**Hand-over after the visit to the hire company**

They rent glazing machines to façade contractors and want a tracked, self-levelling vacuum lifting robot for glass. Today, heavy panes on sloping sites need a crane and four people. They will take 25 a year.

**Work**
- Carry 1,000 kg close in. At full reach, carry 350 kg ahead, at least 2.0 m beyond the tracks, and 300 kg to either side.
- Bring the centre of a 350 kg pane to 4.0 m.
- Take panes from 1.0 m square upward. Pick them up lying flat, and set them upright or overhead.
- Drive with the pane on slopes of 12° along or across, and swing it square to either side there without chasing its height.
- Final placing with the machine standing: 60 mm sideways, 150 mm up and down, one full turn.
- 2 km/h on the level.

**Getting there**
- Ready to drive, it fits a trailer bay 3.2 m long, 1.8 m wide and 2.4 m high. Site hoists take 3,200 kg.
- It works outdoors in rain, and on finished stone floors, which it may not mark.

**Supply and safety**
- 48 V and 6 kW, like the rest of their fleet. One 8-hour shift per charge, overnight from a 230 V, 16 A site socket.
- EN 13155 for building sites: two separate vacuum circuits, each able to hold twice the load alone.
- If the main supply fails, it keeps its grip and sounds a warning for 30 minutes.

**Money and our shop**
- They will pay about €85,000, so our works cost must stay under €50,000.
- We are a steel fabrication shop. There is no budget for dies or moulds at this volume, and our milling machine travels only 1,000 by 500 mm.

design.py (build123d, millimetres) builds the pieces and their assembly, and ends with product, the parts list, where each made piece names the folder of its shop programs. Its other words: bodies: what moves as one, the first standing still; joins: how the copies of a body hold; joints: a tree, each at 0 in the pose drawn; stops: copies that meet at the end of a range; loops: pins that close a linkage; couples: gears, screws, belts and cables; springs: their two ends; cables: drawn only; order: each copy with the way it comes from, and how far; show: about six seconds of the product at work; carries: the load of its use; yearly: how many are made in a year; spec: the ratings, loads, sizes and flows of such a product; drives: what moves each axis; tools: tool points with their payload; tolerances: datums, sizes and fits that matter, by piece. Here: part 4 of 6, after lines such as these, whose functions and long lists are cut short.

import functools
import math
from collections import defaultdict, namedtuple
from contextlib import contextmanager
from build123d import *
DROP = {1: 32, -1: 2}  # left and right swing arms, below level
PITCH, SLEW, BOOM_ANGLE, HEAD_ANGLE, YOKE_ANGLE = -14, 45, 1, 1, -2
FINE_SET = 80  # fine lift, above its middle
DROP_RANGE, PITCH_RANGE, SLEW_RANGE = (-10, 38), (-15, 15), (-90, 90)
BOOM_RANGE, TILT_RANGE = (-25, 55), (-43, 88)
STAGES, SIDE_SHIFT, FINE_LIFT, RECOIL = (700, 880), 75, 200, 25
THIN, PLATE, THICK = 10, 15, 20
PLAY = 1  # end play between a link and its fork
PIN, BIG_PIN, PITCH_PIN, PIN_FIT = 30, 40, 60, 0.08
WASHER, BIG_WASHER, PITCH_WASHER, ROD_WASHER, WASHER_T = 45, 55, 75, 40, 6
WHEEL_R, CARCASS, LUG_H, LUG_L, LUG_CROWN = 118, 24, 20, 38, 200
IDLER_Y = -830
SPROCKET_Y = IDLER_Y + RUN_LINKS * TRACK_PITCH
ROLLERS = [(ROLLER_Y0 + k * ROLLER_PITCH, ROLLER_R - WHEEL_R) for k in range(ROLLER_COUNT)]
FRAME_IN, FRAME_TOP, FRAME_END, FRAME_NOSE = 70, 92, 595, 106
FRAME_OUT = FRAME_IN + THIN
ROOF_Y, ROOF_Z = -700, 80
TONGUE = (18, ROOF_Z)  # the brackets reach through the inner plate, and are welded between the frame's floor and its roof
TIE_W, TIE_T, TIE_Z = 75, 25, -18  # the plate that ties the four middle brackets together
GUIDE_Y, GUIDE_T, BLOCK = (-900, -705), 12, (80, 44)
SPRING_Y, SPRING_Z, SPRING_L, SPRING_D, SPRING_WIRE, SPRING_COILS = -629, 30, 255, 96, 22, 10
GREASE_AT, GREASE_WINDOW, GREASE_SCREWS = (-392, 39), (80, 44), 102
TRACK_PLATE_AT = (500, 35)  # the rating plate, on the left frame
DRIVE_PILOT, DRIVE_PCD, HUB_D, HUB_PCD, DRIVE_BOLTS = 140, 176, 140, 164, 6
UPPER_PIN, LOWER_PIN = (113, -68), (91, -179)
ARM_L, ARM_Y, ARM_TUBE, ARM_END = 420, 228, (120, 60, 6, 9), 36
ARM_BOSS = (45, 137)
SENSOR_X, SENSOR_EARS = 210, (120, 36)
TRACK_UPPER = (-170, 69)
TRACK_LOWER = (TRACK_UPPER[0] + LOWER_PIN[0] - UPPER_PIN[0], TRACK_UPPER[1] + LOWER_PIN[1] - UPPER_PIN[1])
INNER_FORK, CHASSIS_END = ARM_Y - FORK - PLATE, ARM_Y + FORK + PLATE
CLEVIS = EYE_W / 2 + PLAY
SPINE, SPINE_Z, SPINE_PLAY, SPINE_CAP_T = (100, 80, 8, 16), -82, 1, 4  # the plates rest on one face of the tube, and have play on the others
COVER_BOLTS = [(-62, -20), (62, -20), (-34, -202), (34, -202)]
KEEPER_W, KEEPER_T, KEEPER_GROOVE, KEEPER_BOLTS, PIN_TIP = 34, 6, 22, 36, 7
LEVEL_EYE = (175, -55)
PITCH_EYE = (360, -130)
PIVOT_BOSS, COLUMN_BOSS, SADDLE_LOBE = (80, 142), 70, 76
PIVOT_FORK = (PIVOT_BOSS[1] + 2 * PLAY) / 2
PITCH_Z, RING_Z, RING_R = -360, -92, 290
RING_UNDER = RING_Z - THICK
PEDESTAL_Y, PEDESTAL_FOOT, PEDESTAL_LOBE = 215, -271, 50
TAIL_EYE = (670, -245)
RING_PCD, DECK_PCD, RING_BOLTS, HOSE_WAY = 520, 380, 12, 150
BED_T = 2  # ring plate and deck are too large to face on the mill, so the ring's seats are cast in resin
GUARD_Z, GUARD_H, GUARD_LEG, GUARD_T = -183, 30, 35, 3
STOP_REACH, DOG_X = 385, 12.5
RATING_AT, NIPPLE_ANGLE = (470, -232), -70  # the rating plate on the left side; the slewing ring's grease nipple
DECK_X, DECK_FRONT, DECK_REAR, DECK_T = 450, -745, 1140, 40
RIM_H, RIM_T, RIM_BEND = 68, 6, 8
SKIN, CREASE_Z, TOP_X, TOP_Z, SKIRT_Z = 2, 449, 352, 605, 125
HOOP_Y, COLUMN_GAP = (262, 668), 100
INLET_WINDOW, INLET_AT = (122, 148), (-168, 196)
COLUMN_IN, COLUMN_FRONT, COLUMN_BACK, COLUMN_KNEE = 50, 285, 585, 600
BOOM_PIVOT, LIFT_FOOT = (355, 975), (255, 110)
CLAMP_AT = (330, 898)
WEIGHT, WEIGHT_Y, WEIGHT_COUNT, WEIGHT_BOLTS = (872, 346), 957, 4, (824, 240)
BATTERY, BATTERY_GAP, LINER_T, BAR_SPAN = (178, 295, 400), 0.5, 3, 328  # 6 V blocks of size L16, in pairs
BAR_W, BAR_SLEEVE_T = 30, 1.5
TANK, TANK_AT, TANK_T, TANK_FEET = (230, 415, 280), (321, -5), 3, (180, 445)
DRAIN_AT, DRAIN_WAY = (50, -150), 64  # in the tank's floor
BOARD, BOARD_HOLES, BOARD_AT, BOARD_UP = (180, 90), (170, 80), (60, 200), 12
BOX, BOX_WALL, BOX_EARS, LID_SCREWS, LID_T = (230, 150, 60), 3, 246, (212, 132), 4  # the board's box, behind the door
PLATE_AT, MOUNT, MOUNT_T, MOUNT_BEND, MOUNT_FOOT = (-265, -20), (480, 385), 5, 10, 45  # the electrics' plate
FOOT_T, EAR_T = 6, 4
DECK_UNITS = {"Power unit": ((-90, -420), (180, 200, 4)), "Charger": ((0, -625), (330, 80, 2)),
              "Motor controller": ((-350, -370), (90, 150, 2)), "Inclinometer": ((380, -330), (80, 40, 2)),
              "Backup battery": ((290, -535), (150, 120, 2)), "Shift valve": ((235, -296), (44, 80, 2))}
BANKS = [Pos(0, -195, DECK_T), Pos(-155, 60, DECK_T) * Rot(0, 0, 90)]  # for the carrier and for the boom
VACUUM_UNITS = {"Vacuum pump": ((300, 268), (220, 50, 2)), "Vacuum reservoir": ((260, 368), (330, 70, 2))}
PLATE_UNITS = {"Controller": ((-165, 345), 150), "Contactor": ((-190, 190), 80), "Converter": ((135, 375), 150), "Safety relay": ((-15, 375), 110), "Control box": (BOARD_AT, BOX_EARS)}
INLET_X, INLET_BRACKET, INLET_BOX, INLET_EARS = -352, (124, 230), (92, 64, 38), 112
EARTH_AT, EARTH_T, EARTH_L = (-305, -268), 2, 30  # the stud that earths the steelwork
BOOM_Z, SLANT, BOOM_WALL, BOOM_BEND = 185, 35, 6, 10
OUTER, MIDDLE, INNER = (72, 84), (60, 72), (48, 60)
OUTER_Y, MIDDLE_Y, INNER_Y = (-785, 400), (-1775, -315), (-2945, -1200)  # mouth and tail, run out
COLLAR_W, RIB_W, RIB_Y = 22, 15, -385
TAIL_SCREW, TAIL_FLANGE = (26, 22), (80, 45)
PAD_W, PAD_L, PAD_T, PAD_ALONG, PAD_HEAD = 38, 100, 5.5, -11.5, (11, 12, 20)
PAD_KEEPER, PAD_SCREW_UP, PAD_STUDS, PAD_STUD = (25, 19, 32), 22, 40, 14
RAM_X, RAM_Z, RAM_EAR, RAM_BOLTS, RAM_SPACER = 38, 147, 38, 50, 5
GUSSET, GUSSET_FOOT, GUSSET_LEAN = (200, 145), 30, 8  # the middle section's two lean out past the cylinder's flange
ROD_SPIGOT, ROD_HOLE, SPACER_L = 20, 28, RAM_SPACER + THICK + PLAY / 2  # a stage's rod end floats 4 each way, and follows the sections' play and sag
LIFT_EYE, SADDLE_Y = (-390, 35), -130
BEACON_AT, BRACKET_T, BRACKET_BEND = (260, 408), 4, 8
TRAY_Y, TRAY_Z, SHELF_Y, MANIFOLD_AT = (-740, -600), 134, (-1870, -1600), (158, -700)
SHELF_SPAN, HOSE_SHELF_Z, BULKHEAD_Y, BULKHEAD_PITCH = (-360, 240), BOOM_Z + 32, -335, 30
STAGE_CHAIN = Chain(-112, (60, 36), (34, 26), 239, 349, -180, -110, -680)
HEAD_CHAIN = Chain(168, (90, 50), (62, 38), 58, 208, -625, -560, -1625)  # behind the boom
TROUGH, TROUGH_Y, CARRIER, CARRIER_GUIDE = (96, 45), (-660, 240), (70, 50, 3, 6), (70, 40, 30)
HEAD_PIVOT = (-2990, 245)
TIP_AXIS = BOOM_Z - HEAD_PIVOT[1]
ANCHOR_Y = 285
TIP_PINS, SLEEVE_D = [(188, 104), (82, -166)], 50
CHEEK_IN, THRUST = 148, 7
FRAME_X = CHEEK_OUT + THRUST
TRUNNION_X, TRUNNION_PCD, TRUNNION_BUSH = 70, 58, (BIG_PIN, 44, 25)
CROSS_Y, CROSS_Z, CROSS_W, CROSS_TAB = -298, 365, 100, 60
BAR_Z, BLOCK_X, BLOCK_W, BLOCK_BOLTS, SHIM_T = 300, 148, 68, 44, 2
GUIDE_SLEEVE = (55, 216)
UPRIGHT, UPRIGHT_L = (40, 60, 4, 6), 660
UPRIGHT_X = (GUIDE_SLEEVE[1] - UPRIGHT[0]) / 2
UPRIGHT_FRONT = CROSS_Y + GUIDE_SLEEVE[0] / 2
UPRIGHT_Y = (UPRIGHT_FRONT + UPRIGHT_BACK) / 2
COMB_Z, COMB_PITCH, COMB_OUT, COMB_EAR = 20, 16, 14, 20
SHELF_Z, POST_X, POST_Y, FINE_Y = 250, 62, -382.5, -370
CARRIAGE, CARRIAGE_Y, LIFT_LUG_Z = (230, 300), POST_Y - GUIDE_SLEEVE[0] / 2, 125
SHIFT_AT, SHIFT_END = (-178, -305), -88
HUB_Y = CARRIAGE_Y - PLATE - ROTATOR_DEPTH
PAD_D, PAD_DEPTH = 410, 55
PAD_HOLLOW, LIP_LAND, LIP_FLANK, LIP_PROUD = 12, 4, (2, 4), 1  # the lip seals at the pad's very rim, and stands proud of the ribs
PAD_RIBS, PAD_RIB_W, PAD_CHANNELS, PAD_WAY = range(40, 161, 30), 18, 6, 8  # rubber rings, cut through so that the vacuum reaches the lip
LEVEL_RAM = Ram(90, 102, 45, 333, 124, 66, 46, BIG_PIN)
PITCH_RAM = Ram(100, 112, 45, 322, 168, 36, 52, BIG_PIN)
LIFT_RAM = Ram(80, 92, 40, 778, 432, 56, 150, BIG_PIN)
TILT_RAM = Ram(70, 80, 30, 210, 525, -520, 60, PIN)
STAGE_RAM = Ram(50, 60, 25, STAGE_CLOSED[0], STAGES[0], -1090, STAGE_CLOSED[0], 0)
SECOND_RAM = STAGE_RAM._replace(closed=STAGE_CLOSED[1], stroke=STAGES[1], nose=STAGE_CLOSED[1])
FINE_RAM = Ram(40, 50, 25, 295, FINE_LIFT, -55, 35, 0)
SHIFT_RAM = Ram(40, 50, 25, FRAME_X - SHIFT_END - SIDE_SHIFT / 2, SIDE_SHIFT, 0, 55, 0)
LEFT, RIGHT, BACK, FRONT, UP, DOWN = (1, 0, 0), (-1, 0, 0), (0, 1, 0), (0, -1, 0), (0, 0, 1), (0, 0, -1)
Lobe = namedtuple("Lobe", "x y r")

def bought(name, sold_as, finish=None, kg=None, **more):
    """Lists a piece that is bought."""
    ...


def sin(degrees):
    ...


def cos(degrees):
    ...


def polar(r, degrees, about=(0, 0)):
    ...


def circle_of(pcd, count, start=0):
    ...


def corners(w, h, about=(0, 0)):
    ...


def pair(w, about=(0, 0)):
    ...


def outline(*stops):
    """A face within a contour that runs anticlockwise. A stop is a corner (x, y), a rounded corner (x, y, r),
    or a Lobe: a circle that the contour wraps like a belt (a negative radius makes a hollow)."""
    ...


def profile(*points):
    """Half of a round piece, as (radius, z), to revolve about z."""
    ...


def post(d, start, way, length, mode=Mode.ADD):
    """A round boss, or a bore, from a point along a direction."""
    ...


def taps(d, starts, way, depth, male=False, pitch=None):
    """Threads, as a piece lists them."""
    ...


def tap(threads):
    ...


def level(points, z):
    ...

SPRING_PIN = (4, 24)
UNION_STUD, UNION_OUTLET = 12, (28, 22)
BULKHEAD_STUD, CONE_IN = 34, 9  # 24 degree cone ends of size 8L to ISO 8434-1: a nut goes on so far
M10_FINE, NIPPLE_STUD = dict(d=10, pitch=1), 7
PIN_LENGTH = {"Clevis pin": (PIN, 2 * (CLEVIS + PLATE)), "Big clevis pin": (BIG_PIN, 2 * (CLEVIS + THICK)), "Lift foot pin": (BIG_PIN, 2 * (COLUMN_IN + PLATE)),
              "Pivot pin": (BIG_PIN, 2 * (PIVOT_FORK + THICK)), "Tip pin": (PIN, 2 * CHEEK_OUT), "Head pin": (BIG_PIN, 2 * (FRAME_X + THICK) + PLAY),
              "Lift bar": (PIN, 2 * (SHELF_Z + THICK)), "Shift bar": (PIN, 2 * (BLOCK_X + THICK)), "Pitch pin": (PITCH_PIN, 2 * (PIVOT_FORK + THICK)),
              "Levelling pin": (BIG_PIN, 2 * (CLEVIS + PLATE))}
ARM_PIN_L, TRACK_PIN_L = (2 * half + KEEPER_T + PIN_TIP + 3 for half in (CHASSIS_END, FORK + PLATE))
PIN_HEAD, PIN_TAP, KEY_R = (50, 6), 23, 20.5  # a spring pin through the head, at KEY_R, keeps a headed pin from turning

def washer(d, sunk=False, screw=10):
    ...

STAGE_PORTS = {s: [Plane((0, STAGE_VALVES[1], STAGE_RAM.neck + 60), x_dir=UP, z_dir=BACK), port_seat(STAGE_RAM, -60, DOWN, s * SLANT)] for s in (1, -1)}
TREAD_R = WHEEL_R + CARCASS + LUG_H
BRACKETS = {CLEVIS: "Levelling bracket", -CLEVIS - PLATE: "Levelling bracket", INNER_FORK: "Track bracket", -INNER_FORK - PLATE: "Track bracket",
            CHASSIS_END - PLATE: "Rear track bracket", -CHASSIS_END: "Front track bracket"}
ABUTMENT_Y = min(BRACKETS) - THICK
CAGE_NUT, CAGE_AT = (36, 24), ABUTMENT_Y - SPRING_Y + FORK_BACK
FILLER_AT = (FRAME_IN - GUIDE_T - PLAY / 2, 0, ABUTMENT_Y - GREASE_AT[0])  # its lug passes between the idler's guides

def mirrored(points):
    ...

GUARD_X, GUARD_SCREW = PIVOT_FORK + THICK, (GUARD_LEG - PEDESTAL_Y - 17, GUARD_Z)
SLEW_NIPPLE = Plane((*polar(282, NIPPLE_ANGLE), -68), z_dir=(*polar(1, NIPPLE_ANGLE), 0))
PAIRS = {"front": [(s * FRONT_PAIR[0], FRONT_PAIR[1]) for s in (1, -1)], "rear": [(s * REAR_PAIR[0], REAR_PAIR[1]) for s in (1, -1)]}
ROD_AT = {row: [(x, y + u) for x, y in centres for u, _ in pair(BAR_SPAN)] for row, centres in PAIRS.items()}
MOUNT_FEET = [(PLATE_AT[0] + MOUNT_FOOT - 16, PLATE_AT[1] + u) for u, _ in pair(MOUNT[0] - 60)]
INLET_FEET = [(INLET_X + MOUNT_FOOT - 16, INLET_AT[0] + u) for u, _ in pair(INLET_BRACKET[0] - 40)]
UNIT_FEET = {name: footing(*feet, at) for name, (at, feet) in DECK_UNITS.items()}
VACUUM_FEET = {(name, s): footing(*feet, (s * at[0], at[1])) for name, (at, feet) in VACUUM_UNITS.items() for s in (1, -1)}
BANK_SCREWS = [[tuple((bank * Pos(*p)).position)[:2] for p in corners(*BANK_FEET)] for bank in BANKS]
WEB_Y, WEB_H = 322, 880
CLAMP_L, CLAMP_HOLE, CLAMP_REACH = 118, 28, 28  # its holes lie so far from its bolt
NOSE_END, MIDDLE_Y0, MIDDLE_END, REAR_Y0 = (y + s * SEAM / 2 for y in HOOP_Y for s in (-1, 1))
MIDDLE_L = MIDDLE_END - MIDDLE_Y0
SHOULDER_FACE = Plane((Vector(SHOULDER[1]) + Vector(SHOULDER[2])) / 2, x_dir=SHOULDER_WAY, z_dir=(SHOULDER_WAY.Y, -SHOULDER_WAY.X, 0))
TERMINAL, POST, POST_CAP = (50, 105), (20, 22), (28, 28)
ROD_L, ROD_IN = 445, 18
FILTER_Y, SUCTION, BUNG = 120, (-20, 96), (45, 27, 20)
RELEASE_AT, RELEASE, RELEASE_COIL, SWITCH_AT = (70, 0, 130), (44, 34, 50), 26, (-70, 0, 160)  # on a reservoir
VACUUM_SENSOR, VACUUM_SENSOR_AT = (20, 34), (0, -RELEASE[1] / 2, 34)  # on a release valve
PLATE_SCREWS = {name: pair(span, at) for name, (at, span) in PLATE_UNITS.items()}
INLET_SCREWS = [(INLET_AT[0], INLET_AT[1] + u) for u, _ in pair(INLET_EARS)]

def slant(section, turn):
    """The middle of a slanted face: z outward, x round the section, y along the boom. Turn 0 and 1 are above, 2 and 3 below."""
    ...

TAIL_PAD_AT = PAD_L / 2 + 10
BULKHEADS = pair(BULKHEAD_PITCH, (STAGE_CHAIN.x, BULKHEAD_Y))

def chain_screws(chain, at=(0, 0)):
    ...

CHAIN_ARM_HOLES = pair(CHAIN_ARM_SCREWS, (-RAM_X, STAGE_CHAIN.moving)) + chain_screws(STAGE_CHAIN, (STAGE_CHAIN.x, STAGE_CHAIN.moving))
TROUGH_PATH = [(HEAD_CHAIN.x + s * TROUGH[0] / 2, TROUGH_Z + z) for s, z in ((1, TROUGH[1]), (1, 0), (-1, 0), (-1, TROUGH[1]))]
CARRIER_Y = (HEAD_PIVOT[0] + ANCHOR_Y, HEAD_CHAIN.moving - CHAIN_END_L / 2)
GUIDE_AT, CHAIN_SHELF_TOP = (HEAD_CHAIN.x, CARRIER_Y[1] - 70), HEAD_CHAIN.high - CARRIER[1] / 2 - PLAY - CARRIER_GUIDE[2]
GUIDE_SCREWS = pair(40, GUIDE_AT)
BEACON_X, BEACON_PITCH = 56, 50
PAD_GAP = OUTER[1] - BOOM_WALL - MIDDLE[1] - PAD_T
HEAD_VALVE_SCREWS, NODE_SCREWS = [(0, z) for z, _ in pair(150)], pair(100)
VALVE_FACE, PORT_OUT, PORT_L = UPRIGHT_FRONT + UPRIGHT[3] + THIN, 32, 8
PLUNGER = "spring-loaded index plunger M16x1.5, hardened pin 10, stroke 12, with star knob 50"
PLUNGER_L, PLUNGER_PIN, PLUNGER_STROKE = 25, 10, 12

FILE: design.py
@bought("Star knob", PLUNGER, "black plastic", 0.06)
def make_star_knob():
    with BuildPart() as part:
        post(PLUNGER_PIN, (0, 0, 8), DOWN, 8 + PLUNGER_L + PLUNGER_STROKE)
        post(PLUNGER_PIN + 2, (0, 0, -PLUNGER_L + 4.05), UP, 3)
        post(20, (0, 0, 8), UP, 18)
        lobes = [Lobe(*polar(r, 360 / 14 * k), size) for k, (r, size) in enumerate([(19, 6), (24, -4.4)] * 7)]
        extrude(Pos(0, 0, 26) * outline(*lobes), 14)
    return part.part


PAD_STUD_THREAD = taps(16, [(0, 0, 0)], DOWN, 22, male=True)
PAD_PORT, PAD_PORT_Z = (-40, 75), 9


@bought("Vacuum pad", "suction cup 410: EPDM rim lip and ribbed tread on an aluminium plate, sprung ball joint M16", "aluminium", 5.2, threads=PAD_STUD_THREAD)
def make_vacuum_pad():
    """The lip seals, and the ribs bear the pane and hold it by friction. A circuit has two pads that lie opposite."""
    r, z = PAD_D / 2, PAD_DEPTH
    seal, floor = r - LIP_LAND, z - PAD_HOLLOW
    with BuildPart() as part:
        revolve(profile((0, 0), (30, 0), (36, 18), (150, 26), (172, 30), (r, z - 6), (r, z), (seal, z), (seal - LIP_FLANK[0], z - LIP_FLANK[1]), (165, floor), (0, floor)), Axis.Z)
        with BuildSketch(Plane.XY.offset(floor)):
            for rib in reversed(PAD_RIBS):
                Circle(rib + PAD_RIB_W / 2)
                Circle(rib - PAD_RIB_W / 2, mode=Mode.SUBTRACT)
            with PolarLocations(r / 2, PAD_CHANNELS):
                Rectangle(r, PAD_WAY, mode=Mode.SUBTRACT)
        extrude(amount=PAD_HOLLOW - LIP_PROUD)
        post(18, (*PAD_PORT, 24), DOWN, 22)
        post(PAD_WAY, (*PAD_PORT, PAD_PORT_Z - PAD_WAY / 2 - 1), UP, floor, Mode.SUBTRACT)
        post(PAD_WAY - 1, (*PAD_PORT, PAD_PORT_Z), RIGHT, 10, Mode.SUBTRACT)
        tap(PAD_STUD_THREAD)
    return part.part


@bought("Pad cover", "fabric cover with an elastic hem for a 410 pad", "#4a4a52 fabric", 0.12, material="fabric")
def make_pad_cover():
    r, z, t = PAD_D / 2, PAD_DEPTH, 1.5
    with BuildPart() as part:
        revolve(profile((0, z), (r, z), (r, z - 6), (172, 30), (172.7, 30 - 1.3), (r + t, z - 6.9, 2), (r + t, z + t, 1.5), (0, z + t)), Axis.Z)
    return part.part


# ======== Where each copy goes, in the order of building

PLACES, BODIES, JOINS, JOINTS, LOOPS, DRIVES, STOPS, COUPLES, SPRINGS = defaultdict(list), {}, [], [], [], [], [], [], []
STEPS, PADS, BARRELS = [[]], {}, {}


class Link:
    """A body, and the frame in which its pieces are placed."""

    def __init__(self, name, frame):
        self.name, self.frame = name, frame
        BODIES.setdefault(name, [])

    def point(self, at):
        return [round(v, 3) for v in (self.frame * Pos(*at)).position]

    def way(self, way):
        return [round(v, 6) for v in ((self.frame * Pos(*way)).position - self.frame.position).normalized()]

    def place(self, piece, place=Pos(), **joins):
        PLACES[piece].append(self.frame * place)
        copy = f"{piece}-{len(PLACES[piece])}"
        BODIES[self.name].append(copy)
        JOINS.extend([copy, other, kind] for kind, others in joins.items() for other in ([others] if isinstance(others, str) else others))
        return copy

    def step(self, copies, way, travel=60, then=()):
        """They come from that way; then: further moves, outward, where the straight way is barred."""
        path = [[round(v * length, 2) for v in self.way(move)] for move, length in ((way, travel), *then)]
        STEPS[-1].append({"put": list(copies), **({"path": path} if then else {"from": self.way(way), "travel": travel})})
        return list(copies)

    def put(self, piece, place=Pos(), way=UP, travel=60, then=(), **joins):
        return self.step([self.place(piece, place, **joins)], way, travel, then)[0]

    def pour(self, piece, place, **joins):
        STEPS[-1].append({"put": [self.place(piece, place, **joins)], "in_place": "poured"})

    def screws(self, piece, points, way, then=(), travel=25):
        """Screws or nuts that bear at these points and come from that way."""
        length = piece.rpartition("x")[2]
        return self.step([self.place(piece, along(p, way)) for p in points], way, int(length) + 3 if length.isdigit() else travel, then)

    def bushes(self, piece, boss, start, way, length):
        """A bush pressed into each end of a boss."""
        for at, inward in ((Vector(start), Vector(way)), (Vector(start) + Vector(way) * length, -Vector(way))):
            self.put(piece, along(at, inward), -inward, 55, press=boss)

    def pin(self, piece, middle, way, washer=None, screw="Thread lock bolt M10x20", then=(), flat=None):
        """A pin through a fork, with a washer and a screw at each end; flat: the way its flat faces."""
        d, length = PIN_LENGTH[piece]
        way = Vector(way)
        copy = self.put(piece, along(Vector(middle) - way * length / 2, way, flat), way, length + 5, then)
        for out in (way, -way):
            self.cap(Vector(middle) + out * length / 2, out, washer or ("Pin washer" if d == PIN else "Big pin washer"), screw, then)
        return copy

    def cap(self, at, out, washer="Pin washer", screw="Thread lock bolt M10x20", then=()):
        self.put(washer, along(at, out), out, 10, then)
        self.screws(screw, [Vector(at) + Vector(out) * WASHER_T], out, then)

    @contextmanager
    def bench(self, name, way, travel, then=()):
        """What is put within is built aside first, and then goes in as one."""
        STEPS.append([])
        yield
        steps = STEPS.pop()
        STEPS[-1].append({"group": name, "steps": steps})
        self.step(["@" + name], way, travel, then)

    def joint(self, name, kind, child, at, axis, travel=None, now=0, **more):
        span = {"range": [round(end - now, 3) for end in travel]} if travel else {}
        JOINTS.append({"name": name, "type": kind, "on": self.name, "moves": child.name, "at": self.point(at), "axis": self.way(axis), **span, **more})

    def loop(self, other, at, axis):
        LOOPS.append({"between": [self.name, other.name], "at": self.point(at), "axis": self.way(axis)})


def along(at, way, x_dir=None):
    return Plane(at, x_dir=x_dir, z_dir=way).location


def lengthwise(x, t=0, side=1):
    """Places a plate drawn in (y, z), with its inner face at x on that side."""
    return along((x if side > 0 else -x - t, 0, 0), LEFT, BACK)


def crosswise(y, t, side=1, z=0):
    """Places a plate drawn in (x, z) from y to y + t; side -1 turns it over."""
    return along((0, y + t, z), FRONT, LEFT) if side > 0 else along((0, y, z), BACK, RIGHT)


def drive(joint, by, rated, speed):
    """Rated at the working pressure of 210 bar, peak at the relief valve's 250. Holding valves, a worm or a brake hold it at rest."""
    DRIVES.append({"joint": joint, "by": by, "rated": round(rated), "peak": round(rated * 250 / 210), "speed": speed, "brake": True})


def push(ram):
    return 21 * math.pi * ram.bore ** 2 / 4


def pull(ram):
    return 21 * math.pi * (ram.bore ** 2 - ram.rod ** 2) / 4


def pinned_ram(name, base, foot, tip_link, tip, pin_way, way, travel, trunnions=False):
    """A cylinder between two pins; foot and tip are given on their own links."""
    start, end = Vector(base.point(foot)), Vector(tip_link.point(tip))
    frame = along(start, end - start, base.way(pin_way))
    case, rod = Link(f"{name.lower()} barrel", frame), Link(f"{name.lower()} rod", frame * Pos(0, 0, (end - start).length))
    piece, BARRELS[name] = name.split()[-1].capitalize(), case
    with base.bench(f"{name.lower()} cylinder", way, travel):
        unit = base.step([case.place(f"{piece} barrel"), rod.place(f"{piece} rod")], way, travel)
        for s in SIDES if trunnions else ():
            case.put("Trunnion bush", along((s * (TRUNNION_X - PLAY), 0, 0), (-s, 0, 0)), (s, 0, 0), 30, press=unit[0])
    base.joint(f"{name.lower()} cylinder pin", "hinge", case, foot, pin_way)
    case.joint(f"{name.lower()} cylinder", "slide", rod, (0, 0, 0), UP, (RAMS[piece].closed, RAMS[piece].closed + RAMS[piece].stroke), (end - start).length)
    tip_link.loop(rod, tip, pin_way)
    return unit


def sliding_ram(name, piece, ram, base, mover, place, out, way, travel, speed, then=()):
    """A cylinder that works a slide directly; out: how far it has run out."""
    unit = base.step([base.place(f"{piece} barrel", place), mover.place(f"{piece} rod", mover.frame.inverse() * base.frame * place * Pos(0, 0, ram.closed + out))], way, travel, then)
    base.joint(name, "slide", mover, tuple(place.position), tuple(Plane(place).z_dir), (0, ram.stroke), out)
    STOPS.extend({"joint": name, "at": end - out, "between": unit} for end in (0, ram.stroke))
    drive(name, unit, pull(ram), speed)


def unions(link, seats):
    for seat in seats:
        link.put("Elbow union", seat.location, seat.z_dir, UNION_STUD + 3)


def keyed_pin(link, piece, length, at, out, plate, then=()):
    """A headed pin from the inside, its spring pin, and its washer and screw."""
    at, out = Vector(at), Vector(out)
    pin = link.put(piece, along(at, out, BACK), -out, length + 3, then)
    link.put("Spring pin", along(at + Vector(BACK) * KEY_R - out * PIN_HEAD[1], out), -out, SPRING_PIN[1] + 3, then, press=[pin, plate])
    link.cap(at + out * length, out)


RAMS = {"Levelling": LEVEL_RAM, "Pitch": PITCH_RAM, "Lift": LIFT_RAM, "Tilt": TILT_RAM}
SIDES = {1: "left", -1: "right"}
TRACK_AT = {s: (s * (UPPER_PIN[0] + ARM_L * cos(DROP[s]) - TRACK_UPPER[0]), 0, UPPER_PIN[1] - ARM_L * sin(DROP[s]) - TRACK_UPPER[1]) for s in SIDES}
CROSS_SLOPE = math.degrees(math.atan2(TRACK_AT[1][2] - TRACK_AT[-1][2], TRACK_AT[1][0] - TRACK_AT[-1][0]))
LOWEST = (Rot(0, CROSS_SLOPE, 0) * Pos(*TRACK_AT[1]) * Pos(-LUG_CROWN / 2, 0, -TREAD_R)).position

chassis = Link("chassis", Pos(0, 0, -LOWEST.Z) * Rot(0, CROSS_SLOPE, 0))
tracks = {s: Link(f"{SIDES[s]} track", chassis.frame * Pos(*TRACK_AT[s])) for s in SIDES}
pedestal = Link("pedestal", chassis.frame * Rot(PITCH, 0, 0) * Pos(0, 0, -PITCH_Z))
turret = Link("turret", pedestal.frame * Rot(0, 0, SLEW))
boom = Link("outer boom", turret.frame * Pos(0, *BOOM_PIVOT) * Rot(-BOOM_ANGLE, 0, 0))
right_cover = Link("turret", turret.frame * crosswise(MIDDLE_Y0, MIDDLE_L, -1))
shoulder = Link("turret", right_cover.frame * SHOULDER_FACE.location * Pos(0, -MIDDLE_Y0, SKIN))
board = Link("turret", turret.frame * along((PLATE_AT[0] - BOARD_UP, *BOARD_AT), RIGHT, FRONT))
reservoirs = {s: Link("turret", turret.frame * Pos(x, y, DECK_T)) for s, (x, y) in zip(SIDES, mirrored(VACUUM_UNITS["Vacuum reservoir"][:1]))}
releases = {s: Link("turret", link.frame * Pos(*RELEASE_AT)) for s, link in reservoirs.items()}
middle = Link("middle boom", boom.frame)
inner = Link("inner boom", boom.frame)
tip = Link("inner boom", boom.frame * Pos(0, *HEAD_PIVOT))
head = Link("head", tip.frame * Rot(HEAD_ANGLE, 0, 0))
shifter = Link("side carriage", head.frame)
carriage = Link("lift carriage", head.frame * Pos(0, 0, FINE_SET))
yoke = Link("yoke", carriage.frame * along((0, HUB_Y, 0), FRONT, LEFT) * Rot(0, 0, -YOKE_ANGLE))


def build_chassis():
    c = chassis
    spine = c.put("Spine", crosswise(-CHASSIS_END, 2 * CHASSIS_END, z=SPINE_Z))
    saddles = [c.put("Pitch saddle", lengthwise(SPINE[0] / 2, PLATE, s), UP, 60, weld=spine) for s in SIDES]
    boss = c.put("Pivot boss", along((-PIVOT_BOSS[1] / 2, 0, 0), LEFT), LEFT, 150, weld=saddles)  # bored now; the jig takes the rest from that bore
    for y in (CLEVIS, -CLEVIS - PLATE):
        c.put("Levelling lug", crosswise(y, PLATE), DOWN, 90, weld=spine)
    c.put("Chassis plate", crosswise(INNER_FORK, PLATE), BACK, 180, weld=[spine, *saddles])
    c.put("Chassis plate", crosswise(-INNER_FORK - PLATE, PLATE), FRONT, 180, weld=[spine, *saddles])
    c.put("Chassis front plate", crosswise(-CHASSIS_END, PLATE), FRONT, weld=spine)
    rear = c.put("Chassis plate", crosswise(CHASSIS_END - PLATE, PLATE), BACK, weld=spine)
    for s in SIDES:
        c.put("Pitch lug", lengthwise(CLEVIS, THICK, s), BACK, weld=rear)
    c.put("Spine cap", crosswise(-CHASSIS_END, SPINE_CAP_T), FRONT, weld=spine)
    c.bushes("Pitch bush", boss, (-PIVOT_BOSS[1] / 2, 0, 0), LEFT, PIVOT_BOSS[1])
    c.put("Spine cover", crosswise(-CHASSIS_END - KEEPER_T, KEEPER_T), FRONT)
    c.screws("Thread lock bolt M10x20", [(x, -CHASSIS_END - KEEPER_T, z) for x, z in COVER_BOLTS], FRONT)

def build_track(s):
    t, name, out, inward = tracks[s], SIDES[s], (s, 0, 0), (-s, 0, 0)
    wall = t.put("Inner frame plate", lengthwise(FRAME_IN, THIN, -s))
    roof = t.put("Frame roof", Pos(0, (ROOF_Y + FRAME_END) / 2, ROOF_Z), UP, weld=wall)
    tie = t.put("Bracket tie", Pos(-s * (FRAME_OUT + TIE_W / 2), 0, TIE_Z), inward, weld=wall)
    brackets = [t.put(piece, crosswise(y, PLATE, s), inward, 160, weld=[wall, roof] + [tie] * (abs(y) < ARM_Y)) for y, piece in BRACKETS.items()]
    floor = t.put("Frame floor", Pos(0, 0, TONGUE[0] - THIN), DOWN, weld=[wall, *brackets])
    walls = [t.put(piece, crosswise(y, thick), out, weld=[wall, roof]) for piece, y, thick in (("Spring abutment", ABUTMENT_Y, THICK), ("Frame end wall", FRAME_END - THIN, THIN))]
    t.put("Motor plate", lengthwise(FRAME_OUT, THICK, -s), inward, weld=wall)
    t.put("Idler guide", lengthwise(FRAME_IN - GUIDE_T, GUIDE_T, -s), out, weld=wall)
    with t.bench(f"{name} outer plate", out, 60):
        plate = t.put("Outer frame plate", lengthwise(FRAME_IN, THIN, s), weld=[roof, floor, *walls])
        t.put("Idler guide", lengthwise(FRAME_IN - GUIDE_T, GUIDE_T, s), inward, weld=plate)
    at = along((0, IDLER_Y, 0), LEFT, BACK)
    fork, idler = Link(f"{name} idler fork", t.frame), Link(f"{name} idler", t.frame)
    with t.bench(f"{name} recoil unit", FRONT, 620):
        t.put("Track tensioner", along((0, ABUTMENT_Y, SPRING_Z), FRONT, out))
        spring = t.put("Recoil spring", along((0, SPRING_Y + SPRING_L, SPRING_Z), FRONT), FRONT, 320)
        fork_copy, idler_copy = t.step([fork.place("Idler fork", at), idler.place("Idler", at)], FRONT)
        nut = t.put("Cage nut", along((0, ABUTMENT_Y - CAGE_AT, SPRING_Z), FRONT), FRONT, CAGE_NUT[1] + 5, [(UP, 150)])
    t.screws("Cap screw M12x55", [(0, ABUTMENT_Y + THICK + PLATE, SPRING_Z)], BACK, [(DOWN, 150)])
    t.put("Filling valve", along((s * FILLER_AT[0], GREASE_AT[0], SPRING_Z), out), out, 40)
    t.put("Grease cover", lengthwise(FRAME_OUT, GUARD_T, s), out)
    t.screws("Button screw M6x12", [(s * (FRAME_OUT + GUARD_T), y, z) for y, z in pair(GREASE_SCREWS, GREASE_AT)], out)
    if s > 0:
        t.put("Track rating plate", along((FRAME_OUT, *TRACK_PLATE_AT), LEFT, BACK), LEFT, glue=plate)
    t.joint(f"{name} recoil", "slide", fork, (0, IDLER_Y, 0), BACK, (0, RECOIL))
    fork.joint(f"{name} idler", "hinge", idler, (0, IDLER_Y, 0), LEFT)
    SPRINGS.append({"copy": spring, "from": [t.name, t.point((0, SPRING_Y + SPRING_L, SPRING_Z))], "to": [fork.name, t.point((0, SPRING_Y, SPRING_Z))]})
    for k, (y, z) in enumerate(ROLLERS, 1):
        roller = Link(f"{name} roller {k}", t.frame)
        t.step([t.place("Roller axle", along((0, y, z), out)), roller.place("Roller", along((0, y, z), out))], DOWN, 110)
        t.joint(roller.name, "hinge", roller, (0, y, z), LEFT)
    for way in (out, inward):
        t.screws("Thread lock bolt M16x35", [(way[0] * FRAME_OUT, y, z) for y, z in ROLLERS], way, [(DOWN, 100)])
    at, wheel = along((0, SPROCKET_Y, 0), out, BACK), Link(f"{name} sprocket", t.frame)
    motor = t.step([t.place("Track motor", at), wheel.place("Track hub", at)], out, 320)
    t.screws("Cap screw M12x45", [(-s * (FRAME_OUT + THICK), SPROCKET_Y + y, z) for y, z in circle_of(DRIVE_PCD, DRIVE_BOLTS)], inward)
    sprocket = wheel.put("Sprocket", along((-s * THICK / 2, SPROCKET_Y, 0), out, (0, s, 0)), out, 110)
    wheel.screws("Cap screw M10x35", [(s * THICK / 2, SPROCKET_Y + y, z) for y, z in circle_of(HUB_PCD, DRIVE_BOLTS)], out)
    belt = t.place("Rubber track", along((0, 0, 0), LEFT, BACK))
    STEPS[-1].append({"put": [belt], "in_place": "wound"})
    t.joint(f"{name} drive", "hinge", wheel, (0, SPROCKET_Y, 0), LEFT)
    COUPLES.append({"follows": f"{name} idler", "drive": f"{name} drive", "between": [idler_copy, sprocket], "belt": belt})
    STOPS.append({"joint": f"{name} recoil", "at": 0, "between": [fork_copy, nut]})
    STOPS.append({"joint": f"{name} recoil", "at": RECOIL, "between": [fork_copy, f"Idler guide-{len(PLACES['Idler guide'])}"]})
    drive(f"{name} drive", motor, 1400, 278)  # 1,400 N m to 129 deg/s (1 km/h) in 16 cc; shifted to 7 cc, 610 N m to 278 deg/s (2.2 km/h)


def build_side(s):
    """Four swing arms, the track unit and the levelling cylinder of one side."""
    c, t, name, out, turn = chassis, tracks[s], SIDES[s], (s, 0, 0), (0, s, 0)
    pins = {"upper": (UPPER_PIN, TRACK_UPPER), "lower": (LOWER_PIN, TRACK_LOWER)}
    for row, (root, end) in pins.items():
        for place, y in (("front", -ARM_Y), ("rear", ARM_Y)):
            arm = Link(f"{name} {place} {row} arm", c.frame * Pos(s * root[0], y, root[1]) * Rot(0, 0, 90 - 90 * s) * Rot(0, DROP[s], 0))
            lead = (row, place) == ("upper", "front")
            with arm.bench(arm.name, LEFT, 150):
                tube = arm.put("Swing arm")
                bosses = {x: arm.put("Arm boss", along((x, -ARM_BOSS[1] / 2, 0), BACK), BACK, 145, weld=tube) for x in (0, ARM_L)}
                for x, boss in bosses.items():
                    arm.bushes("Bush", boss, (x, -ARM_BOSS[1] / 2, 0), BACK, ARM_BOSS[1])
                if lead:
                    arm.put("Arm sensor", Pos(SENSOR_X, 0, ARM_TUBE[1] / 2))
                    arm.screws("Button screw M6x10", level(corners(*SENSOR_EARS, (SENSOR_X, 0)), ARM_TUBE[1] / 2 + EAR_T), UP)
            if lead:
                c.joint(f"{name} levelling", "hinge", arm, (s * root[0], y, root[1]), turn, DROP_RANGE, DROP[s])
                arm.joint(f"{name} track pin", "hinge", t, (ARM_L, 0, 0), BACK)
            else:
                c.joint(arm.name, "hinge", arm, (s * root[0], y, root[1]), turn)
                t.loop(arm, (s * end[0], y, end[1]), turn)
    arm_pins(c, "Arm pin", ARM_PIN_L, s, (UPPER_PIN, LOWER_PIN), FRONT)
    eye_at, rod_at = ((s * x, 0, z) for x, z in (LEVEL_EYE, TRACK_LOWER))
    unit = pinned_ram(f"{name} levelling", c, eye_at, t, rod_at, turn, out, 150)
    c.pin("Levelling pin", eye_at, FRONT)
    with t.bench(f"{name} track unit", out, 200):
        build_track(s)
    t.pin("Levelling pin", rod_at, FRONT, then=[(DOWN, 100)])
    for way in (FRONT, BACK):
        arm_pins(t, "Track pin", TRACK_PIN_L, s, (TRACK_UPPER, TRACK_LOWER), way)
    drive(f"{name} levelling", unit, 0.135 * push(LEVEL_RAM), 3)  # at its least lever, in m; the heavier side asks 11 kN m


def arm_pins(link, piece, length, s, places, way):
    """An upper and a lower pin that come from that way, and the keeper that locks both."""
    way = Vector(way)
    a, b = (Vector(s * x, 0, z) + way * (CHASSIS_END + KEEPER_T) for x, z in places)
    link.step([link.place(piece, along(at + way * PIN_TIP, -way)) for at in (a, b)], way, length + 10)
    run = (a - b).normalized()
    aside = run.cross(Vector(BACK)) * (-s if link is chassis else s)
    link.put("Pin keeper", along((a + b) / 2, -way, run), aside, 45)
    link.screws("Thread lock bolt M10x20", [(a + b) / 2 + run * u for u, _ in pair(KEEPER_BOLTS)], way, [(aside, 50), (UP, 200)] * (way.Y > 0))


def build_pedestal():
    p = pedestal
    with p.bench("pedestal", UP, 200):
        ring = p.put("Ring plate", Pos(0, 0, RING_UNDER))
        sides = [p.put("Pedestal side", lengthwise(PIVOT_FORK, THICK, s), DOWN, weld=ring) for s in SIDES]
        for y in (-PEDESTAL_Y + 8, PEDESTAL_Y - 8 - THIN):
            p.put("Pedestal wall", crosswise(y, THIN), (0, y, 0), 120, weld=[ring, *sides])
        for s, wall in zip(SIDES, sides):
            p.put("Slew stop", crosswise(DOG_X + PLATE, PLATE, s), DOWN, weld=[ring, wall])
        p.pour("Housing bed", Pos(0, 0, RING_Z), glue=ring)
        unit = p.step([p.place("Slew housing"), turret.place("Slew ring")], UP)
        p.screws("Bolt M16x45", level(circle_of(RING_PCD, RING_BOLTS), RING_UNDER), DOWN)
        p.screws("Grease nipple", [SLEW_NIPPLE.origin], SLEW_NIPPLE.z_dir)
        p.put("Rating plate", along((PIVOT_FORK + THICK, *RATING_AT), LEFT, BACK), LEFT, glue=sides[0])
        p.put("Hose guard", Pos(0, 0, GUARD_Z), FRONT, 120)
        for s in SIDES:
            p.screws("Button screw M6x12", [(s * (GUARD_X + GUARD_T), *GUARD_SCREW)], (s, 0, 0))
    p.pin("Pitch pin", (0, 0, PITCH_Z), LEFT, "Pitch pin washer", then=[((0, -1, 0.6), 450)])
    chassis.joint("pitch", "hinge", p, (0, 0, 0), LEFT, PITCH_RANGE, PITCH)
    ram = pinned_ram("Pitch", p, (0, *TAIL_EYE), chassis, (0, *PITCH_EYE), LEFT, BACK, 450)
    p.pin("Pivot pin", (0, *TAIL_EYE), LEFT)
    chassis.pin("Big clevis pin", (0, *PITCH_EYE), LEFT)
    drive("pitch", ram, 0.325 * pull(PITCH_RAM), 3)  # at mid-range; 26 kN m tipped right back, where the rated loads ask 13
    p.joint("slew", "hinge", turret, (0, 0, 0), UP, SLEW_RANGE, SLEW)
    drive("slew", unit, 9000, 9)


def build_deck():
    t = turret
    t.pour("Ring bed", Pos(0, 0, -BED_T), glue="Deck-1")
    with t.bench("deck", UP, 250):
        deck = t.put("Deck")
        with t.bench("column", UP, 60):
            web = t.put("Column web", crosswise(WEB_Y, THIN, z=DECK_T + WEB_H / 2), weld=deck)
            sides = [t.put("Column side", lengthwise(COLUMN_IN, PLATE, s), (s, 0, 0), weld=[web, deck]) for s in SIDES]
            t.put("Column back", lengthwise(-COLUMN_IN), BACK, 200, weld=[*sides, deck])
            boss = t.put("Column boss", along((-PIVOT_BOSS[1] / 2, *BOOM_PIVOT), LEFT), LEFT, 150, weld=sides)  # bored before the column goes on the deck
        for at in PAIRS["front"]:
            t.put("Battery nest", Pos(*at, DECK_T), weld=deck)
        rims = [t.put("Side rim", Pos() if s > 0 else Pos(0, 0, RIM_H) * Rot(0, 180, 0), (s, -0.2, 0), weld=deck) for s in SIDES]
        t.put("Front rim", crosswise(DECK_FRONT, RIM_T, z=RIM_H / 2), FRONT, weld=deck)
        t.put("Rear rim", crosswise(DECK_REAR - RIM_T, RIM_T, z=RIM_H / 2), BACK, weld=[deck, *rims])
        core = t.put("Dog core", lengthwise(-DOG_X), DOWN, weld=deck)
        for s, rim in zip(SIDES, rims):
            t.put("Slew dog", lengthwise(DOG_X, PLATE, s), DOWN, weld=[deck, core])
            for y in HOOP_Y:
                t.put("Hoop", crosswise(y, 0, s), (s, 0, 1), weld=rim)
        t.bushes("Big bush", boss, (-PIVOT_BOSS[1] / 2, *BOOM_PIVOT), LEFT, PIVOT_BOSS[1])
    t.screws("Bolt M16x70", level(circle_of(DECK_PCD, RING_BOLTS, 15), DECK_T), UP)


BLOCKS = {row: [(x + u, y) for x, y in sorted(centres) for u, _ in pair(BATTERY[0] + BATTERY_GAP)] for row, centres in PAIRS.items()}
FLOORS = {"front": DECK_T, "rear": DECK_T + WEIGHT_COUNT * THICK}
PLUS = ("front", 0, -1)


def pole(row, k, s, up=0):
    """The rear (1) or front (-1) post of a row's block, counted from the right."""
    x, y = BLOCKS[row][k]
    return Vector(x + s * TERMINAL[0], y + s * TERMINAL[1], FLOORS[row] + BATTERY[2] + up)


def clamp_batteries(row):
    """Two pairs of blocks, each in its nest. The front left pair is turned round, to keep the straps short.
    The front blocks go in and out between the hoops, where a side cover sits."""
    t, floor, front = turret, FLOORS[row], row == "front"
    top, past_hoop = floor + BATTERY[2] + BAR_SLEEVE_T, [(BACK, 330), (UP, 600)] * front
    for x, y in PAIRS[row]:
        t.put("Nest liner", Pos(x, y, floor), UP, 10, past_hoop, glue=f"Battery nest-{len(PLACES['Nest liner']) + 1}")
        for u, _ in sorted(pair(BATTERY[0] + BATTERY_GAP, (x, y)), key=lambda at: abs(at[0])):
            t.put("Battery", Pos(u, y, floor) * Rot(0, 0, 180 * (front and x > 0)), UP, 8 if front else 500, [(FRONT, 135), (UP, 27), ((x, 0, 0), 400)] * front)
    t.step([t.place("Battery rod", Pos(*p, floor - ROD_IN + ROD_L)) for p in ROD_AT[row]], UP, 500)
    for x, y in PAIRS[row]:
        at = Pos(x, y, top) * Rot(0, 0, 90)
        with t.bench(f"{row} {SIDES[math.copysign(1, x)]} battery bar", UP, 40, past_hoop):
            t.put("Bar sleeve", at, BACK, BAR_SPAN + 10, press=t.put("Battery bar", at))  # shrunk on
    t.screws("Lock nut M10", level(ROD_AT[row], top + THIN), UP)
    for k, at in enumerate(BLOCKS[row]):
        n = 1 + min(range(len(PLACES["Battery"])), key=lambda i: math.dist(PLACES["Battery"][i].position, t.point((*at, floor))))
        t.step([t.place("Battery fuse" if (row, k, s) == PLUS else "Post clamp", Pos(pole(row, k, s)), clamp=f"Battery-{n}") for s in SIDES], UP, 30)


def fit_deck():
    """Batteries, ballast, vacuum, hydraulics and electrics"""
    t, feet_top = turret, DECK_T + FOOT_T
    clamp_batteries("front")
    for (name, s), feet in VACUUM_FEET.items():
        (x, y), _ = VACUUM_UNITS[name]
        past_hoop = [(BACK, 90)] * (name == "Vacuum pump") + [((s, 0, 0), 420)]
        t.put(name, Pos(s * x, y, DECK_T), UP, 40, past_hoop)
        t.screws("Thread lock bolt M8x20", level(feet, feet_top), UP, [(UP, 130), *past_hoop] if name == "Vacuum pump" else ())
    for s, valve in releases.items():
        with valve.bench(f"{SIDES[s]} release valve", UP, UNION_STUD + 3):
            valve.put("Release valve")
            valve.put("Vacuum sensor", along(VACUUM_SENSOR_AT, FRONT), FRONT, NIPPLE_STUD + 3)
    for k in range(WEIGHT_COUNT - 1):
        t.put("Counterweight", Pos(0, WEIGHT_Y, DECK_T + k * THICK), UP, 500)
    floor = FLOORS["rear"]
    with t.bench("top weight", UP, 500):
        weight = t.put("Counterweight", Pos(0, WEIGHT_Y, floor - THICK))
        for at in PAIRS["rear"]:
            t.put("Battery nest", Pos(*at, floor), weld=weight)
    t.screws("Bolt M16x110", level(corners(*WEIGHT_BOLTS, (0, WEIGHT_Y)), floor), UP)
    clamp_batteries("rear")
    for name, (at, _) in DECK_UNITS.items():
        t.put(name, Pos(*at, DECK_T), UP, 100)
        t.screws("Thread lock bolt M8x20", level(UNIT_FEET[name], feet_top), UP)
    tank = Link(t.name, t.frame * Pos(*TANK_AT, feet_top))
    with tank.bench("oil tank", UP, 100):
        bottom = tank.put("Tank floor", Pos(0, 0, -FOOT_T))
        shell = tank.put("Tank shell", lengthwise(0), weld=bottom)
        for s in SIDES:
            tank.put("Tank end", lengthwise(TANK[0] / 2 - TANK_T, TANK_T, s), (s, 0, 0), weld=[shell, bottom])
        ports = [("Return filter", Vector(0, FILTER_Y, TANK[2]), Vector(UP)), ("Suction strainer", Vector(SUCTION[0], -TANK[1] / 2, SUCTION[1]), Vector(FRONT)),
                 ("Drain plug", Vector(*DRAIN_AT, -FOOT_T), Vector(DOWN))]
        for piece, at, way in ports:
            tank.put("Tank bung", along(at, way), way, weld=bottom if piece == "Drain plug" else shell)
        for piece, at, way in ports:
            tank.put(piece, along(at + way * BUNG[2], way), way, 120)
    t.screws("Thread lock bolt M8x20", level(corners(*TANK_FEET, TANK_AT), feet_top), UP)
    with t.bench("mains inlet", UP, 100):
        t.put("Inlet bracket", Pos(INLET_X, INLET_AT[0], DECK_T) * crosswise(0, 0))
        t.put("Mains inlet", along((INLET_X, *INLET_AT), RIGHT, UP), RIGHT)
        t.screws("Button screw M5x10", [(INLET_X - 4, y, z) for y, z in INLET_SCREWS], RIGHT)
    t.screws("Thread lock bolt M8x20", level(INLET_FEET, DECK_T + MOUNT_T), UP)
    face = PLATE_AT[0]
    with t.bench("electrics", UP, 250):
        t.put("Electrics plate", Pos(*PLATE_AT, DECK_T) * crosswise(0, 0))
        for name, (at, _) in PLATE_UNITS.items():
            t.put(name, along((face, *at), RIGHT, FRONT), RIGHT)
            t.screws("Button screw M5x10", [(face - 4, y, z) for y, z in PLATE_SCREWS[name]], RIGHT)
        board.put("Relay board")
        board.screws("Button screw M3x6", level(corners(*BOARD_HOLES), 1.6), UP)
        t.put("Box lid", along((face - BOX[2], *BOARD_AT), RIGHT, FRONT), RIGHT)
        t.screws("Button screw M5x12", [(face - BOX[2] - LID_T, y, z) for y, z in corners(*LID_SCREWS, BOARD_AT)], RIGHT)
    t.screws("Thread lock bolt M8x20", level(MOUNT_FEET, DECK_T + MOUNT_T), UP)
    for bank, feet in zip(BANKS, BANK_SCREWS):
        t.put("Valve bank", bank, UP, 400)
        t.screws("Thread lock bolt M8x20", level(feet, feet_top), UP)
    t.put("Earth lug", Pos(*EARTH_AT, DECK_T))
    t.screws("Thread lock bolt M8x20", level([EARTH_AT], DECK_T + EARTH_T), UP)
    for s in SIDES:
        x = s * (COLUMN_IN + PLATE)
        t.put("Hose clamp", along((x, *CLAMP_AT), (s, 0, 0), FRONT), (s, 0, 0))
        t.screws("Bolt M10x130", [(x + s * CLAMP_L, *CLAMP_AT)], (s, 0, 0))


def section_at(y):
    """The frame of a section's drawing at y on the boom: z runs forward."""
    return along((0, y, BOOM_Z), FRONT, LEFT)


def boom_tube(link, piece, span):
    upper = link.put(piece, section_at(span[1]))
    return [upper, link.put(piece, section_at(span[1]) * Rot(0, 0, 180), DOWN, weld=upper)]


def pads(link, section, span, collar_link, mouth):
    """Tail pads go on before a section slides in, mouth pads after."""
    for turn in range(4):
        place = section_at(span[1]) * slant(section, turn).location * Pos(0, TAIL_PAD_AT)
        link.put("Tail pad", place, Plane(place).z_dir, 15)
    yield
    for turn in range(4):
        place = section_at(mouth) * slant(section, turn).location * Pos(0, 0, PAD_GAP)
        collar_link.put("Mouth pad", place, FRONT, PAD_L + 5)
        collar_link.put("Pad keeper", place * lengthwise(-PAD_KEEPER[0] / 2), FRONT, 20)
        collar_link.screws("Cap screw M8x30", [(place * Pos(0, PAD_KEEPER[1], PAD_SCREW_UP - PAD_GAP)).position], FRONT)


def stage(name, piece, ram, base, mover, s, mouth):
    """Run out with 350 kg, the first stage's pads lie 360 apart and bear 127 kN. Greased they drag 13 kN, dry 25; the cylinder pulls 31 and pushes 41."""
    at = Vector(s * RAM_X, mouth + THICK, BOOM_Z + RAM_Z)
    end, place = at + Vector(FRONT) * (ram.closed + ram.stroke), along(at, FRONT, LEFT)
    mover.put("Rod spacer", along(end, FRONT), BACK, 2 * THICK, [(UP, 200)])
    sliding_ram(name, piece, ram, base, mover, place, ram.stroke, BACK, ram.stroke + ram.closed + 10, 50, [(UP, 200)])
    base.screws("Cap screw M8x30", [at + Vector(x, -THICK, z) for x, z in corners(RAM_BOLTS, RAM_BOLTS)], FRONT)
    mover.cap(end + Vector(FRONT) * SPACER_L, FRONT, "Rod washer", "Cap screw M12x50", [(UP, 200)])
    BARRELS[name] = Link(base.name, base.frame * place)
    unions(BARRELS[name], STAGE_PORTS[s])


def chain_ends(piece, chain, mover, floor):
    """The fixed end stands on a floor of that thickness, the moving end hangs under its arm."""
    boom.put(piece, Pos(chain.x, chain.fixed, chain.low), BACK, 70, [(UP, 200)])
    boom.screws("Button screw M6x12", level(chain_screws(chain, (chain.x, chain.fixed)), chain.low - chain.size[1] / 2 - floor), DOWN)
    mover.put(piece, Pos(chain.x, chain.moving, chain.high) * Rot(0, 180, 0), BACK, 70, [(UP, 200)])
    mover.screws("Button screw M6x12", level(chain_screws(chain, (chain.x, chain.moving)), chain.high + chain.size[1] / 2 + BRACKET_T), UP)


def build_boom():
    b = boom
    halves = boom_tube(b, "Outer boom half", OUTER_Y)
    b.put("Boom rib", section_at(RIB_Y), FRONT, 420, weld=halves)
    saddle = b.put("Lift saddle", crosswise(SADDLE_Y, PLATE), DOWN, weld=halves[1])
    for s in SIDES:
        b.put("Lift lug", lengthwise(CLEVIS, THICK, s), DOWN, 100, weld=[halves[1], saddle])
        b.put("Boom pivot lug", lengthwise(PIVOT_FORK, THICK, s), (s, 0, 0), weld=halves)
    collar = b.put("Outer collar", section_at(OUTER_Y[0] + THICK), FRONT, weld=halves)
    b.put("Collar gusset", Pos(0, OUTER_Y[0] + THICK, BOOM_Z + GUSSET_FOOT) * lengthwise(OUTER[0]), LEFT, weld=[collar, halves[0]])
    root = Pos(-OUTER[0], 0, HOSE_SHELF_Z)
    shelf = b.put("Hose shelf", root * crosswise(SHELF_SPAN[0], 0, -1), UP, weld=halves[0])
    for y in (SHELF_SPAN[0], SHELF_SPAN[1] - BRACKET_T):
        b.put("Shelf gusset", root * crosswise(y, BRACKET_T, -1), DOWN, 120, weld=[shelf, *halves])
    plate = b.put("Manifold plate", Pos(0, 0, TRAY_Z), LEFT, weld=halves[1])
    spacer = b.put("Trough spacer", lengthwise(PIVOT_FORK + THICK), LEFT, weld="Boom pivot lug-1")
    trough = b.put("Chain trough", crosswise(TROUGH_Y[1], 0), LEFT, weld=spacer)
    b.put("Trough hanger", lengthwise(TROUGH_PATH[0][0] + GUARD_T), LEFT, weld=[trough, plate])
    b.put("Beacon bracket", Pos(OUTER[0], 0, BOOM_Z) * crosswise(BEACON_AT[0], 0), LEFT, weld=halves[0])
    outer_pads = pads(middle, MIDDLE, MIDDLE_Y, b, OUTER_Y[0])
    with b.bench("middle boom", FRONT, 520):
        halves = boom_tube(middle, "Middle boom half", MIDDLE_Y)
        collar = middle.put("Middle collar", section_at(MIDDLE_Y[0] + THICK), FRONT, weld=halves)
        for s in SIDES:
            lean = Pos(s * MIDDLE[0], MIDDLE_Y[0] + THICK, BOOM_Z + GUSSET_FOOT) * Rot(0, s * GUSSET_LEAN, 0)
            middle.put("Collar gusset", lean * lengthwise(0, THIN, s), (s, 0, 0), weld=[collar, halves[0]])
        middle.put("Middle tail plate", section_at(MIDDLE_Y[1] + THIN), BACK, weld=halves)
        middle.put("Chain shelf", Pos(0, 0, CHAIN_SHELF_TOP - FOOT_T), LEFT, weld=halves[1])
        middle.put("Carrier guide", Pos(*GUIDE_AT, CHAIN_SHELF_TOP + CARRIER_GUIDE[2] / 2))
        middle.screws("Cap screw M6x20", level(GUIDE_SCREWS, CHAIN_SHELF_TOP - FOOT_T), DOWN)
        next(outer_pads)
    next(outer_pads, None)
    middle_pads = pads(inner, INNER, INNER_Y, middle, MIDDLE_Y[0])
    with b.bench("inner boom", FRONT, 700):
        halves = boom_tube(inner, "Inner boom half", INNER_Y)
        anchor = inner.put("Rod anchor", section_at(HEAD_PIVOT[0] + ANCHOR_Y + THICK), FRONT, ANCHOR_Y, weld=halves)
        plates = [tip.put("Tip plate", lengthwise(INNER[0], PLATE, s), (s, 0, 0), weld=[*halves, anchor]) for s in SIDES]
        tip.put("Collar gusset", along((-INNER[0] - PLATE, ANCHOR_Y, TIP_AXIS + GUSSET_FOOT), RIGHT, FRONT), RIGHT, weld=[anchor, plates[1]])
        for y, z in TIP_PINS:
            tip.put("Tip sleeve", along((PLAY / 2 - CHEEK_IN, y, z), LEFT), LEFT, 230, weld=plates)
        carrier = inner.put("Hose carrier", Pos(HEAD_CHAIN.x, 0, HEAD_CHAIN.high) * crosswise(CARRIER_Y[1], 0), DOWN, weld=anchor)
        inner.put("Carrier tab", Pos(0, 0, HEAD_CHAIN.high + CARRIER[1] / 2), weld=carrier)
        next(middle_pads)
    next(middle_pads, None)
    stage("telescope 2", "Second stage", SECOND_RAM, middle, inner, -1, MIDDLE_Y[0])
    stage("telescope 1", "Stage", STAGE_RAM, b, middle, 1, OUTER_Y[0])
    top = STAGE_CHAIN.high + STAGE_CHAIN.size[1] / 2
    middle.put("Chain arm", Pos(0, 0, top))
    middle.screws("Button screw M6x12", level(CHAIN_ARM_HOLES[:2], top + BRACKET_T), UP)
    chain_ends("Stage chain end", STAGE_CHAIN, middle, BRACKET_T)
    chain_ends("Head chain end", HEAD_CHAIN, inner, GUARD_T)
    for at in BULKHEADS:
        seat = Vector(*at, HOSE_SHELF_Z + BRACKET_T)
        b.put("Bulkhead elbow", along(seat, UP, BACK), UP, BULKHEAD_STUD + 3)
        b.screws("Bulkhead nut", [(*at, HOSE_SHELF_Z)], DOWN, travel=BULKHEAD_STUD)
        b.put("Swivel elbow", along(seat + Vector(DOWN) * BULKHEAD_STUD, DOWN, BACK), DOWN, CONE_IN + 3)
    b.put("Boom tail plate", Pos(0, OUTER_Y[1], BOOM_Z), BACK)
    for s in SIDES:
        b.screws("Button screw M6x10", [(s * (OUTER[0] + GUARD_T), OUTER_Y[1] - TAIL_SCREW[1], BOOM_Z + z) for z, _ in pair(2 * TAIL_SCREW[0])], (s, 0, 0))
    b.put("Boom manifold", Pos(*MANIFOLD_AT, TRAY_Z), DOWN)
    b.screws("Thread lock bolt M8x20", level(pair(90, MANIFOLD_AT), TRAY_Z + THIN), UP)
    at = Vector(OUTER[0] + BEACON_X, BEACON_AT[0], BEACON_AT[1])
    b.put("Beacon", Pos(at))
    b.screws("Button screw M5x10", [at + Vector(0, y, -BRACKET_T) for y, _ in pair(BEACON_PITCH)], DOWN)

def hang_boom():
    unit = pinned_ram("Lift", turret, (0, *LIFT_FOOT), boom, (0, *LIFT_EYE), LEFT, FRONT, 200)
    turret.pin("Lift foot pin", (0, *LIFT_FOOT), LEFT, then=[(FRONT, 150), (UP, 600)])
    fit_deck()
    with boom.bench("boom", UP, 200):
        build_boom()
    boom.pin("Pivot pin", (0, 0, 0), LEFT)
    turret.joint("boom lift", "hinge", boom, (0, *BOOM_PIVOT), RIGHT, BOOM_RANGE, BOOM_ANGLE)
    boom.pin("Big clevis pin", (0, *LIFT_EYE), RIGHT, then=[((0, -1, -1), 250)])
    drive("boom lift", unit, 0.36 * push(LIFT_RAM), 4)  # boom level, where the rated loads ask 25 kN m; fully raised it gives 17.7 for 14.6


def build_carriages():
    h, c, k = head, shifter, carriage
    half = GUIDE_SLEEVE[1] / 2
    uprights = [c.put("Upright", Pos(UPRIGHT_X, UPRIGHT_Y, 0))]
    plate = c.put("Valve plate", crosswise(UPRIGHT_FRONT + UPRIGHT[3], THIN), RIGHT, weld=uprights)
    uprights.append(c.put("Upright", Pos(-UPRIGHT_X, UPRIGHT_Y, 0), RIGHT, weld=plate))
    for z in (SHELF_Z, -SHELF_Z - THICK):
        c.put("Carriage shelf", Pos(0, 0, z), FRONT, weld=uprights)
    sleeves = {z: c.put("Guide sleeve", along((-half, CROSS_Y, z), LEFT), (0, 0, z), weld=uprights) for z in (BAR_Z, -BAR_Z)}
    c.put("Shift lug", lengthwise(-SHIFT_END, PLATE, -1), BACK, weld=uprights[1])
    for z, boss in sleeves.items():
        c.bushes("Bush", boss, (-half, CROSS_Y, z), LEFT, 2 * half)
    front, back = VALVE_FACE - THIN, VALVE_FACE
    c.put("Head valves", along((0, back, 0), BACK, LEFT), BACK)
    c.screws("Thread lock bolt M8x20", [(x, back + FOOT_T, z) for x, z in HEAD_VALVE_SCREWS], BACK)
    c.put("Head node", along((0, front, 0), FRONT, LEFT), FRONT)
    c.screws("Button screw M5x10", [(x, front - 4, z) for x, z in NODE_SCREWS], FRONT)
    c.put("Hose comb", along((half, UPRIGHT_Y, COMB_Z), LEFT, BACK), LEFT)
    c.screws("Button screw M6x10", [(half + EAR_T, UPRIGHT_Y, COMB_Z - COMB_EAR)], LEFT)
    seat = (0, FINE_Y, -SHELF_Z - THICK)
    sliding_ram("fine lift", "Fine lift", FINE_RAM, c, k, Pos(*seat), FINE_SET + FINE_LIFT / 2, DOWN, 520, 20)
    for x, _ in pair(RAM_BOLTS):
        c.screws("Cap screw M8x30", [(x, FINE_Y + y, -SHELF_Z) for y, _ in pair(RAM_BOLTS)], UP, [((x, 0, 0), 200)])
    with k.bench("lift carriage", FRONT, 100):
        plate = k.put("Carriage plate", crosswise(CARRIAGE_Y - PLATE, PLATE))
        k.put("Fine lift lug", Pos(0, 0, LIFT_LUG_Z), BACK, weld=plate)
        sleeves = {x: k.put("Lift sleeve", Pos(x, POST_Y, -half), BACK, weld=plate) for x, _ in pair(2 * POST_X)}
        for x, boss in sleeves.items():
            k.bushes("Bush", boss, (x, POST_Y, -half), UP, 2 * half)
    for x in sleeves:
        c.pin("Lift bar", (x, POST_Y, 0), UP)
    k.screws("Cap screw M12x35", [(0, FINE_Y, LIFT_LUG_Z + THICK)], UP)
    for z in (BAR_Z, -BAR_Z):
        end = PIN_LENGTH["Shift bar"][1] / 2
        h.put("Shift bar", along((-end, CROSS_Y, z), LEFT), LEFT, 2 * end)
        for s in SIDES:
            h.put("Bar block", Pos(0, CROSS_Y, z) * lengthwise(BLOCK_X, THICK, s) * Rot(0, 0, 180 * (z < 0)), (s, 0, 0), 40)
            h.cap((s * end, CROSS_Y, z), (s, 0, 0))


def build_head():
    h = head
    crosses = [h.put("Cross plate", Pos(0, CROSS_Y, CROSS_Z))]
    left = h.put("Left C plate", lengthwise(FRAME_X), LEFT, weld=crosses)
    crosses.append(h.put("Cross plate", Pos(0, CROSS_Y, -CROSS_Z - PLATE), RIGHT, weld=left))
    right = h.put("Right C plate", lengthwise(FRAME_X, THICK, -1), RIGHT, weld=crosses)
    for s, plate in zip(SIDES, (left, right)):
        h.put("Head bush", along((s * FRAME_X, 0, 0), (s, 0, 0)), (-s, 0, 0), 30, press=plate)
    with h.bench("carriages", FRONT, 300):
        build_carriages()
    for s in (1, -1):
        h.step([h.place("Bar shim", along((x, CROSS_Y, s * CROSS_Z), (0, 0, -s), LEFT)) for x, _ in pair(2 * BLOCK_X + THICK)], FRONT, 120)
        h.screws("Cap screw M10x35", level(corners(2 * BLOCK_X + THICK, BLOCK_BOLTS, (0, CROSS_Y)), s * (CROSS_Z + PLATE)), (0, 0, s))
    sliding_ram("side shift", "Side shift", SHIFT_RAM, h, shifter, along((FRAME_X, *SHIFT_AT), RIGHT, BACK), SIDE_SHIFT / 2, BACK, 200, 20)
    h.screws("Cap screw M12x35", [(FRAME_X + THICK, *SHIFT_AT)], LEFT)
    shifter.screws("Cap screw M12x35", [(SHIFT_END - PLATE, *SHIFT_AT)], RIGHT)
